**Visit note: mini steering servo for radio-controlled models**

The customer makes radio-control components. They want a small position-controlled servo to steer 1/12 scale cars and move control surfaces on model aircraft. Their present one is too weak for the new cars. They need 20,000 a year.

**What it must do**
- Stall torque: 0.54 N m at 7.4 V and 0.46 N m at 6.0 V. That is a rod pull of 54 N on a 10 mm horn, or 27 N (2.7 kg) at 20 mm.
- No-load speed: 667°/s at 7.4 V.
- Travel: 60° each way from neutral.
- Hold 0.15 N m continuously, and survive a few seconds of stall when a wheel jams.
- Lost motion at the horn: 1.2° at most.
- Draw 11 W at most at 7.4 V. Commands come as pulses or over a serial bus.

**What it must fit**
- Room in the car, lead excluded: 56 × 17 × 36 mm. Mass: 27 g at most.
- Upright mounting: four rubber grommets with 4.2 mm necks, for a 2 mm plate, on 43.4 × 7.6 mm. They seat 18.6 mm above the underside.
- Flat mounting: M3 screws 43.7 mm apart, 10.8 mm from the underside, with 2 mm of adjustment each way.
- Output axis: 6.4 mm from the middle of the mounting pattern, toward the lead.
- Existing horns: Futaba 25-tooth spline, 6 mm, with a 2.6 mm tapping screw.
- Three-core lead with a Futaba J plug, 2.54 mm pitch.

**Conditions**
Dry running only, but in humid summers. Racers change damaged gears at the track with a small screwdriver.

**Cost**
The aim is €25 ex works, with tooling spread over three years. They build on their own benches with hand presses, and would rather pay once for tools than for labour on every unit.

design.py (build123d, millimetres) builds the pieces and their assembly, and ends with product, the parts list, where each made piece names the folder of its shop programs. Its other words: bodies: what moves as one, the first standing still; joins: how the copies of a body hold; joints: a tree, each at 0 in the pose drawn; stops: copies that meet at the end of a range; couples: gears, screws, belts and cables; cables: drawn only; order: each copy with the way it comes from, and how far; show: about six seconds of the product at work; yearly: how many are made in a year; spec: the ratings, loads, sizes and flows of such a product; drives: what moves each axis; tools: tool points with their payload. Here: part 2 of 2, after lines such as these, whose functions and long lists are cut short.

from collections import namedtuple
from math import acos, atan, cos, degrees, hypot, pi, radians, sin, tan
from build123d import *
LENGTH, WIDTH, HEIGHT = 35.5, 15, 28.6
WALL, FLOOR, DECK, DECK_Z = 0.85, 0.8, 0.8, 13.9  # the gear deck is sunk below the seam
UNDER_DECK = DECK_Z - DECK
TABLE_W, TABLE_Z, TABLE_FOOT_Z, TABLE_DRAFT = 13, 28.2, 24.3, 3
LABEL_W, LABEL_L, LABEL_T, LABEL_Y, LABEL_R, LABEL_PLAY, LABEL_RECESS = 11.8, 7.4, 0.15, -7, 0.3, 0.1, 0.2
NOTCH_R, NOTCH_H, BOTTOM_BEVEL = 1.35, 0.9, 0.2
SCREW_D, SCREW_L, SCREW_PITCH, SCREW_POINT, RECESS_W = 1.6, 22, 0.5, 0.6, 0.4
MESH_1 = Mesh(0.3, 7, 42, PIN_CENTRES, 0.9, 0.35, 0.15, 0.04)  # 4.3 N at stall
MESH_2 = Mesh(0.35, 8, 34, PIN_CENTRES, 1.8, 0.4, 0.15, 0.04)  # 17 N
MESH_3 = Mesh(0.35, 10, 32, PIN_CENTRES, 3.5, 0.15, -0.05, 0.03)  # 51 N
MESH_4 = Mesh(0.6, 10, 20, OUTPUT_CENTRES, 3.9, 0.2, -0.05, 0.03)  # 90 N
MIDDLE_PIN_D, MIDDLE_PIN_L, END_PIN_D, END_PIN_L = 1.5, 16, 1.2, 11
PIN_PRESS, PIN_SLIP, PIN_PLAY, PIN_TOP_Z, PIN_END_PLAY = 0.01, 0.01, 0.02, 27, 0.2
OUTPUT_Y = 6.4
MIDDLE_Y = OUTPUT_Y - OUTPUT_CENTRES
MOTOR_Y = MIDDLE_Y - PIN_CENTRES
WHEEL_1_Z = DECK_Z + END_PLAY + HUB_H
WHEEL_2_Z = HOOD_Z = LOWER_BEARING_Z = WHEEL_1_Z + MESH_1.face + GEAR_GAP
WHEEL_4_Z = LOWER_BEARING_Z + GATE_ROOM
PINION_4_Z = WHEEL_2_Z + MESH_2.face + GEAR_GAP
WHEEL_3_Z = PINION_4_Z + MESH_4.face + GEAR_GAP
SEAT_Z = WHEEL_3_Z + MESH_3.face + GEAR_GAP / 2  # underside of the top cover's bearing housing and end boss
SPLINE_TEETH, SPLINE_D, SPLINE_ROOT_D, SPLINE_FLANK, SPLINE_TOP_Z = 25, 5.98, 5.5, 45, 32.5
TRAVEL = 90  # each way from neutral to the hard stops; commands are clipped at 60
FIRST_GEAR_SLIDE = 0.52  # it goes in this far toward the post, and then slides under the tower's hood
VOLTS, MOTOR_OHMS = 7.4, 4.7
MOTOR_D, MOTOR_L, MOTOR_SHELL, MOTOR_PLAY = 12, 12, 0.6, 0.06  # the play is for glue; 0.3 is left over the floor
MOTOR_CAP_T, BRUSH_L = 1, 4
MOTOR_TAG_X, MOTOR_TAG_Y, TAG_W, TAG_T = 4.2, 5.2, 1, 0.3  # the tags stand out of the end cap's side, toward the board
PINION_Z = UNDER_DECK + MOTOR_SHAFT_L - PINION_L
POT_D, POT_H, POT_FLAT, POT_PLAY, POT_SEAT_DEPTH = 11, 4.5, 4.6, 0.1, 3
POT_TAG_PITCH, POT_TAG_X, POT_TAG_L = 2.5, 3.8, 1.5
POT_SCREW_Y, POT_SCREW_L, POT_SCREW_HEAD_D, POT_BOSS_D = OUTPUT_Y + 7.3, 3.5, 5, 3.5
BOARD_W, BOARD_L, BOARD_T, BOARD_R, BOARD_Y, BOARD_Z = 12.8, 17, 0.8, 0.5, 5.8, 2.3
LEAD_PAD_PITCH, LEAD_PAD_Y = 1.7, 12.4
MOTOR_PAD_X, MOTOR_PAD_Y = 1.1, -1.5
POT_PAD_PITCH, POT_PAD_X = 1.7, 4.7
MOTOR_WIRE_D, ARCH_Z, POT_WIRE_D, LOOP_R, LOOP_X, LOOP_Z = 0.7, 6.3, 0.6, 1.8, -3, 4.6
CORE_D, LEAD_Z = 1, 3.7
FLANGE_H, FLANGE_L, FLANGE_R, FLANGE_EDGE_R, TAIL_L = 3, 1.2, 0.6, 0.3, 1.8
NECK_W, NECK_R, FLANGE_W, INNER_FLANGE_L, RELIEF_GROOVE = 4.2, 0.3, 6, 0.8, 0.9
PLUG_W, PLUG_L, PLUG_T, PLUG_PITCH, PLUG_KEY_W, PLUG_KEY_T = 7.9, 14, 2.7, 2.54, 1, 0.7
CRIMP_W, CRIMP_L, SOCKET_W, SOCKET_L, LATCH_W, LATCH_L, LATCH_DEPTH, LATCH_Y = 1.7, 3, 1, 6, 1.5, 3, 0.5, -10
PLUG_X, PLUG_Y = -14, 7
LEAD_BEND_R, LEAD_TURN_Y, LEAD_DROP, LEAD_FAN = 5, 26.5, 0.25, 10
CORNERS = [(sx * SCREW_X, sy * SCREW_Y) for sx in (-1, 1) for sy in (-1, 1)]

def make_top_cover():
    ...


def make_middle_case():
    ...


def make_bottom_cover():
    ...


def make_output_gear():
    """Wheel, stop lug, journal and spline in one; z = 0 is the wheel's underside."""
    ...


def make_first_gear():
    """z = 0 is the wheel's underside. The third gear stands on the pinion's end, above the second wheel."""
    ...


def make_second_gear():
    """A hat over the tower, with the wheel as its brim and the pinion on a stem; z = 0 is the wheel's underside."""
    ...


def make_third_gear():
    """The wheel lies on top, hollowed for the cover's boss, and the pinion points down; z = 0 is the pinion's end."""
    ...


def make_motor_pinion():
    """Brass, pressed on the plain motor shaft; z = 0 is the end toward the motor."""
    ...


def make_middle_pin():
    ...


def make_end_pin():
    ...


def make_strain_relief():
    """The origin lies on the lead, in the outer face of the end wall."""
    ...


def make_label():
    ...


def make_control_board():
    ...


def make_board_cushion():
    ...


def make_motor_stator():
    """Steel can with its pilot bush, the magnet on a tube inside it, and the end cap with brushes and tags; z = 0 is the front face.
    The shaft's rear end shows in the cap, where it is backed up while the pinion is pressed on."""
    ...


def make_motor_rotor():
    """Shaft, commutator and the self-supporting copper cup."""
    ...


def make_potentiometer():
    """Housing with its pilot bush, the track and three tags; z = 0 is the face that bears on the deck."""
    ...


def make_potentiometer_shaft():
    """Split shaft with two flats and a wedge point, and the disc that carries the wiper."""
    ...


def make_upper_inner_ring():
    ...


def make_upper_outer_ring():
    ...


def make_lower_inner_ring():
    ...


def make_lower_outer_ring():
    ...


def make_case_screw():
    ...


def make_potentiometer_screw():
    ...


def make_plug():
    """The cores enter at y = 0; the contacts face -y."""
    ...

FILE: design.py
if __name__ == "__main__":
    case_screw = make_case_screw()
    assembly = Compound(children=[
        Location((0, 0, 0)) * make_middle_case(),  # Middle case-1
        Location((0, 0, 0)) * make_top_cover(),  # Top cover-1
        Location((0, 0, 0)) * make_bottom_cover(),  # Bottom cover-1
        Location((0, OUTPUT_Y, WHEEL_4_Z)) * make_output_gear(),  # Output gear-1
        Location((0, MIDDLE_Y, PINION_4_Z)) * make_third_gear(),  # Third gear-1
        Location((0, MOTOR_Y, WHEEL_2_Z)) * make_second_gear(),  # Second gear-1
        Location((0, MIDDLE_Y, WHEEL_1_Z)) * make_first_gear(),  # First gear-1
        Location((0, MOTOR_Y, PINION_Z)) * make_motor_pinion(),  # Motor pinion-1
        Location((0, MIDDLE_Y, PIN_TOP_Z - MIDDLE_PIN_L)) * make_middle_pin(),  # Middle pin-1
        Location((0, MOTOR_Y, PIN_TOP_Z - END_PIN_L)) * make_end_pin(),  # End pin-1
        Location((0, OUTPUT_Y, SEAT_Z)) * make_upper_inner_ring(),  # Upper inner ring-1
        Location((0, OUTPUT_Y, SEAT_Z)) * make_upper_outer_ring(),  # Upper outer ring-1
        Location((0, OUTPUT_Y, LOWER_BEARING_Z)) * make_lower_inner_ring(),  # Lower inner ring-1
        Location((0, OUTPUT_Y, LOWER_BEARING_Z)) * make_lower_outer_ring(),  # Lower outer ring-1
        Location((0, MOTOR_Y, UNDER_DECK)) * make_motor_stator(),  # Motor stator-1
        Location((0, MOTOR_Y, UNDER_DECK)) * make_motor_rotor(),  # Motor rotor-1
        Location((0, OUTPUT_Y, UNDER_DECK)) * make_potentiometer(),  # Potentiometer-1
        Location((0, OUTPUT_Y, UNDER_DECK)) * make_potentiometer_shaft(),  # Potentiometer shaft-1
        Location((0, POT_SCREW_Y, UNDER_DECK - POT_H), (180, 0, 0)) * make_potentiometer_screw(),  # Potentiometer screw-1
        Location((0, BOARD_Y, BOARD_Z)) * make_control_board(),  # Control board-1
        Location((0, BOARD_Y, FLOOR)) * make_board_cushion(),  # Board cushion-1
        Location((0, LENGTH / 2, LEAD_Z)) * make_strain_relief(),  # Strain relief-1
        *[Location((x, y, NOTCH_H), (180, 0, 0)) * case_screw for x, y in CORNERS],  # Case screw
        Location((0, LABEL_Y, TABLE_Z - LABEL_RECESS)) * make_label(),  # Label-1
        Location((PLUG_X, PLUG_Y, 0)) * make_plug(),  # Plug-1
    ])


def lead_core(k, colour):
    """A core of the lead: from its hole in the board, through the strain relief and round behind the case to the plug."""
    x, r, low = k * CORE_D, LEAD_BEND_R + k * CORE_D, PLUG_T / 2
    return {"d": CORE_D, "finish": colour + " plastic", "through": [
        ["case", [k * LEAD_PAD_PITCH, LEAD_PAD_Y, LEAD_Z], [0, 1, 0]],
        ["case", [x, LENGTH / 2 - RELIEF_GROOVE - INNER_FLANGE_L, LEAD_Z], [0, 1, 0]],
        ["case", [x, LENGTH / 2 + FLANGE_L + TAIL_L, LEAD_Z], [0, 1, 0]],
        ["case", [x, LEAD_TURN_Y, (LEAD_Z + low) / 2], [0, 1, -LEAD_DROP]],
        ["case", [-LEAD_BEND_R, LEAD_TURN_Y + r, low], [-1, 0, 0]],
        ["case", [PLUG_X + LEAD_BEND_R, LEAD_TURN_Y + r, low], [-1, 0, 0]],
        ["case", [PLUG_X - x, LEAD_TURN_Y, low], [0, -1, 0]],
        ["case", [PLUG_X - x, PLUG_Y + LEAD_FAN, low], [0, -1, 0]],
        ["case", [PLUG_X - k * PLUG_PITCH, PLUG_Y, low], [0, -1, 0]],
        ["case", [PLUG_X - k * PLUG_PITCH, PLUG_Y - CRIMP_L, low], [0, -1, 0]]]}


def motor_wire(side, colour):
    """From a tag beside the motor's end cap to its hole in the board, in an arch that lets the board be lifted out."""
    tag_x, tag_y, pad_x = side * MOTOR_TAG_X, MOTOR_Y + MOTOR_TAG_Y, side * MOTOR_PAD_X
    dx, dy = (pad_x - tag_x) / 2, (MOTOR_PAD_Y - tag_y) / 2
    return {"d": MOTOR_WIRE_D, "finish": colour + " plastic", "through": [
        ["case", [tag_x, tag_y, UNDER_DECK - MOTOR_L + MOTOR_CAP_T], [0, 0, 1]],
        ["case", [tag_x, tag_y, ARCH_Z], [0, 0, 1]],
        ["case", [tag_x + dx, tag_y + dy, ARCH_Z + hypot(dx, dy)], [dx, dy, 0]],
        ["case", [pad_x, MOTOR_PAD_Y, ARCH_Z], [0, 0, -1]],
        ["case", [pad_x, MOTOR_PAD_Y, BOARD_Z + BOARD_T], [0, 0, -1]]]}


def sensor_wire(k, colour):
    """From a tag of the potentiometer to its hole in the board, in a loop that lets the board be lifted out."""
    tag_y, pad_y, low = OUTPUT_Y + k * POT_TAG_PITCH, OUTPUT_Y + k * POT_PAD_PITCH, LOOP_Z
    return {"d": POT_WIRE_D, "finish": colour + " plastic", "through": [
        ["case", [POT_TAG_X - TAG_T / 2, tag_y, low + 2 * LOOP_R], [-1, 0, 0]],
        ["case", [LOOP_X, pad_y, low + 2 * LOOP_R], [-1, 0, 0]],
        ["case", [LOOP_X - LOOP_R, pad_y, low + LOOP_R], [0, 0, -1]],
        ["case", [LOOP_X, pad_y, low], [1, 0, 0]],
        ["case", [POT_PAD_X - LOOP_R, pad_y, low], [1, 0, 0]],
        ["case", [POT_PAD_X, pad_y, BOARD_Z + BOARD_T], [0, 0, -1]]]}


def tapped(length):
    return [{"male": True, "d": SCREW_D, "pitch": -SCREW_PITCH, "from": [0, 0, 0], "to": [0, 0, -length]}]


def hinge(name, y, z, **more):
    return {"name": name, "type": "hinge", "on": "case", "moves": name, "at": [0, y, z], "axis": [0, 0, 1], **more}


MOTOR = "coreless DC motor 12 x 12, 7.4 V, 4.7 ohm, 21000 rpm, 5.05 mNm at stall"
SENSOR = "servo potentiometer 5k linear, 220 degrees, 11 mm, split 2 mm shaft with two flats"
UP, DOWN = [0, 0, 1], [0, 0, -1]

product = {
    "name": "Mini digital servo",
    "yearly": 20000,
    "pieces": {
        "Top cover": {"folder": "top_cover", "material": "PA6-GF30", "finish": "#38383a plastic"},
        "Middle case": {"folder": "middle_case", "material": "PA6-GF30", "finish": "#38383a plastic"},
        "Bottom cover": {"folder": "bottom_cover", "material": "PA6-GF30", "finish": "#38383a plastic"},
        "Output gear": {"folder": "output_gear", "material": "PA6-GF30", "finish": "white plastic"},
        "Third gear": {"folder": "third_gear", "material": "PA6-GF30", "finish": "#eeeadc plastic"},
        "Second gear": {"folder": "second_gear", "material": "PA6-GF30", "finish": "#eeeadc plastic"},
        "First gear": {"folder": "first_gear", "material": "acetal (POM)", "finish": "white plastic"},
        "Motor pinion": {"folder": "motor_pinion", "material": "brass C360", "finish": "brass"},
        "Middle pin": {"folder": "middle_pin", "material": "bearing steel 100Cr6", "finish": "steel"},
        "End pin": {"folder": "end_pin", "material": "bearing steel 100Cr6", "finish": "steel"},
        "Strain relief": {"folder": "strain_relief", "material": "TPE", "finish": "black rubber"},
        "Label": {"folder": "label", "material": "PET", "finish": "black plastic"},
        "Control board": {"folder": "control_board", "material": "FR4", "finish": "green plastic"},
        "Board cushion": {"folder": "board_cushion", "material": "foam", "finish": "black rubber"},
        "Upper inner ring": {"bought": "ball bearing MR106 6x10x2.5", "material": "bearing steel 100Cr6", "finish": "steel", "grams": 0.27},
        "Upper outer ring": {"bought": "ball bearing MR106 6x10x2.5", "material": "bearing steel 100Cr6", "finish": "steel", "grams": 0.28},
        "Lower inner ring": {"bought": "ball bearing MR84 4x8x2", "material": "bearing steel 100Cr6", "finish": "steel", "grams": 0.19},
        "Lower outer ring": {"bought": "ball bearing MR84 4x8x2", "material": "bearing steel 100Cr6", "finish": "steel", "grams": 0.18},
        "Motor stator": {"bought": MOTOR, "material": "steel", "finish": "nickel", "grams": 7},
        "Motor rotor": {"bought": MOTOR, "material": "copper", "finish": "copper", "grams": 1.2},
        "Potentiometer": {"bought": SENSOR, "material": "PBT-GF30", "finish": "black plastic", "grams": 0.8},
        "Potentiometer shaft": {"bought": SENSOR, "material": "brass", "finish": "brass", "grams": 0.4},
        "Potentiometer screw": {"bought": "miniature tapping screw 1.6 x 3.5, flange head", "material": "steel", "finish": "nickel", "grams": 0.12,
                                "threads": tapped(POT_SCREW_L)},
        "Case screw": {"bought": "miniature tapping screw 1.6 x 22, pan head", "material": "steel", "finish": "nickel", "grams": 0.35,
                       "threads": tapped(SCREW_L)},
        "Plug": {"bought": "servo lead with plug, Futaba J, 3 contacts at 2.54, 8.4 V DC 3 A", "material": "PA6", "finish": "black plastic", "grams": 0.6},
    },
    "bodies": {
        "case": ["Middle case-1"],
        "output": ["Output gear-1", "Upper inner ring-1", "Lower outer ring-1", "Potentiometer shaft-1"],
        "third gear": ["Third gear-1"],
        "second gear": ["Second gear-1"],
        "first gear": ["First gear-1"],
        "rotor": ["Motor rotor-1", "Motor pinion-1"],
    },
    "joins": [
        ["Motor stator-1", "Middle case-1", "glue"],
        ["Motor pinion-1", "Motor rotor-1", "press"],
        ["Middle pin-1", "Middle case-1", "press"],
        ["End pin-1", "Middle case-1", "press"],
        # Each bearing is pressed by its standing ring; the output gear slips into both, with 0.1 of end float
        ["Upper outer ring-1", "Top cover-1", "press"],
        ["Lower inner ring-1", "Middle case-1", "press"],
        # Cushion and label are self-adhesive
        ["Board cushion-1", "Bottom cover-1", "glue"],
        ["Label-1", "Top cover-1", "glue"],
    ],
    "joints": [
        hinge("output", OUTPUT_Y, SEAT_Z, range=[-TRAVEL, TRAVEL]),
        hinge("third gear", MIDDLE_Y, WHEEL_3_Z),
        hinge("second gear", MOTOR_Y, WHEEL_3_Z),
        hinge("first gear", MIDDLE_Y, WHEEL_2_Z),
        hinge("rotor", MOTOR_Y, UNDER_DECK),
    ],
    "stops": [{"joint": "output", "at": end, "between": ["Output gear-1", "Top cover-1"]} for end in (-TRAVEL, TRAVEL)],
    # 163 : 1 in all
    "couples": [
        {"follows": "third gear", "drive": "output", "ratio": -MESH_4.wheel / MESH_4.pinion, "between": ["Third gear-1", "Output gear-1"]},
        {"follows": "second gear", "drive": "third gear", "ratio": -MESH_3.wheel / MESH_3.pinion, "between": ["Second gear-1", "Third gear-1"]},
        {"follows": "first gear", "drive": "second gear", "ratio": -MESH_2.wheel / MESH_2.pinion, "between": ["First gear-1", "Second gear-1"]},
        {"follows": "rotor", "drive": "first gear", "ratio": -MESH_1.wheel / MESH_1.pinion, "between": ["Motor pinion-1", "First gear-1"]},
    ],
    # At 7.4 V, 1.42 A behind lead, bridge and shunt give 4.55 mNm; x 163 x 75% is 0.56 Nm (0.47 at 6.0 V), and the current limit allows
    # no more at 8.4 V or on reversal. 21000 rpm / 163 is 772 degrees a second.
    # About 0.2 Nm can be held for good, and stall for a few seconds.
    "drives": [{"joint": "output", "by": ["Motor stator-1", "Motor rotor-1"], "rated": 0.46, "peak": 0.54, "speed": 667, "brake": False}],
    # A servo carries no weight: the payload is the pull of its rod at a 20 mm horn, which is an accessory
    "tools": [{"on": "Output gear-1", "at": [0, OUTPUT_Y, SPLINE_TOP_Z], "payload_kg": 2.7}],
    # Supply: 6.0 to 7.4 V (4.0 to 8.4 at the limits) from the receiver, 1.42 A at stall, by the red and black cores (26 AWG) to J1.
    # Logic: 3.3 V, 10 mA, from regulator U2, for microcontroller U1 and the potentiometer.
    # Command: pulses or serial bus by the white core to J1, through R1 and the clamp D1 to U1.
    # Motor: MOSFET H-bridge Q1 to Q4 (5 A), switched by U1, by two 28 AWG wires from M1. It returns through the shunt R7.
    # Overload: U1's comparator ends each pulse at 1.42 A; U1 sums the winding's heat from the shunt, and cuts the current back to 0.47 A.
    # Potentiometer: three 30 AWG wires from RV1; the wiper goes to U1's analogue input.
    # There is no brake, fuse, fan or stop button: the drive stops when the plug is pulled.
    # The position loop, the clip at 60 degrees, the comparator's setting and the cut-back are U1's firmware, which is left out
    "cables": [
        lead_core(1, "black"), lead_core(0, "red"), lead_core(-1, "white"),
        motor_wire(1, "red"), motor_wire(-1, "black"),
        sensor_wire(-1, "green"), sensor_wire(0, "yellow"), sensor_wire(1, "red"),
    ],
    "order": [
        {"put": ["Middle case-1"]},
        {"put": ["Potentiometer-1", "Potentiometer shaft-1"], "from": DOWN, "travel": 25},
        {"put": ["Potentiometer screw-1"], "from": DOWN, "travel": 15},
        {"group": "motor", "steps": [{"put": ["Motor stator-1", "Motor rotor-1"]}, {"put": ["Motor pinion-1"], "from": UP, "travel": 5}]},
        {"put": ["@motor"], "from": DOWN, "travel": 20},
        {"put": ["First gear-1"], "path": [[0, FIRST_GEAR_SLIDE, 0], [0, 0, 12]]},  # slid in under the tower's hood
        {"put": ["Middle pin-1", "End pin-1"], "from": UP, "travel": 15},
        {"put": ["Lower inner ring-1", "Lower outer ring-1"], "from": UP, "travel": 12},
        {"put": ["Output gear-1"], "from": UP, "travel": 14},
        {"put": ["Second gear-1"], "from": UP, "travel": 18},
        {"put": ["Third gear-1"], "from": UP, "travel": 18},
        {"group": "top", "steps": [{"put": ["Top cover-1"]}, {"put": ["Upper inner ring-1", "Upper outer ring-1"], "from": DOWN, "travel": 15}]},
        {"put": ["@top"], "from": UP, "travel": 20},
        # Motor and potentiometer go in with their wires on. These are soldered to the board while it stands 8 clear of the case,
        # and fold into their loops as it goes in, together with the relief on its lead.
        {"put": ["Control board-1"], "from": DOWN, "travel": 8},
        {"put": ["Strain relief-1"], "from": DOWN, "travel": 8},
        {"put": ["Plug-1"], "from": [0, -1, 0], "travel": 20},
        {"group": "bottom", "steps": [{"put": ["Bottom cover-1"]}, {"put": ["Board cushion-1"], "from": UP, "travel": 5}]},
        {"put": ["@bottom"], "from": DOWN, "travel": 8},
        {"put": [f"Case screw-{k}" for k in (1, 2, 3, 4)], "from": DOWN, "travel": 25},
        {"put": ["Label-1"], "from": UP, "travel": 8},
    ],
    "show": [
        {"move": {"output": 60}, "seconds": 0.9},
        {"move": {"output": -60}, "seconds": 1.3},
        {"move": {"output": 88}, "seconds": 1.4},
        {"move": {"output": -88}, "seconds": 1.5},
        {"move": {"output": 0}, "seconds": 0.9},
    ],
    "spec": {"grams": 24, "volts": VOLTS, "watts": 11, "size": [None, None, SPLINE_TOP_Z], "loads": [
        {"joint": "output", "newton_metres": 0.54},
        {"on": "Output gear-1", "newtons": 54, "way": [1, 0, 0], "at": [0, OUTPUT_Y, SPLINE_TOP_Z]}]},  # the rod's pull at a 10 mm horn
}
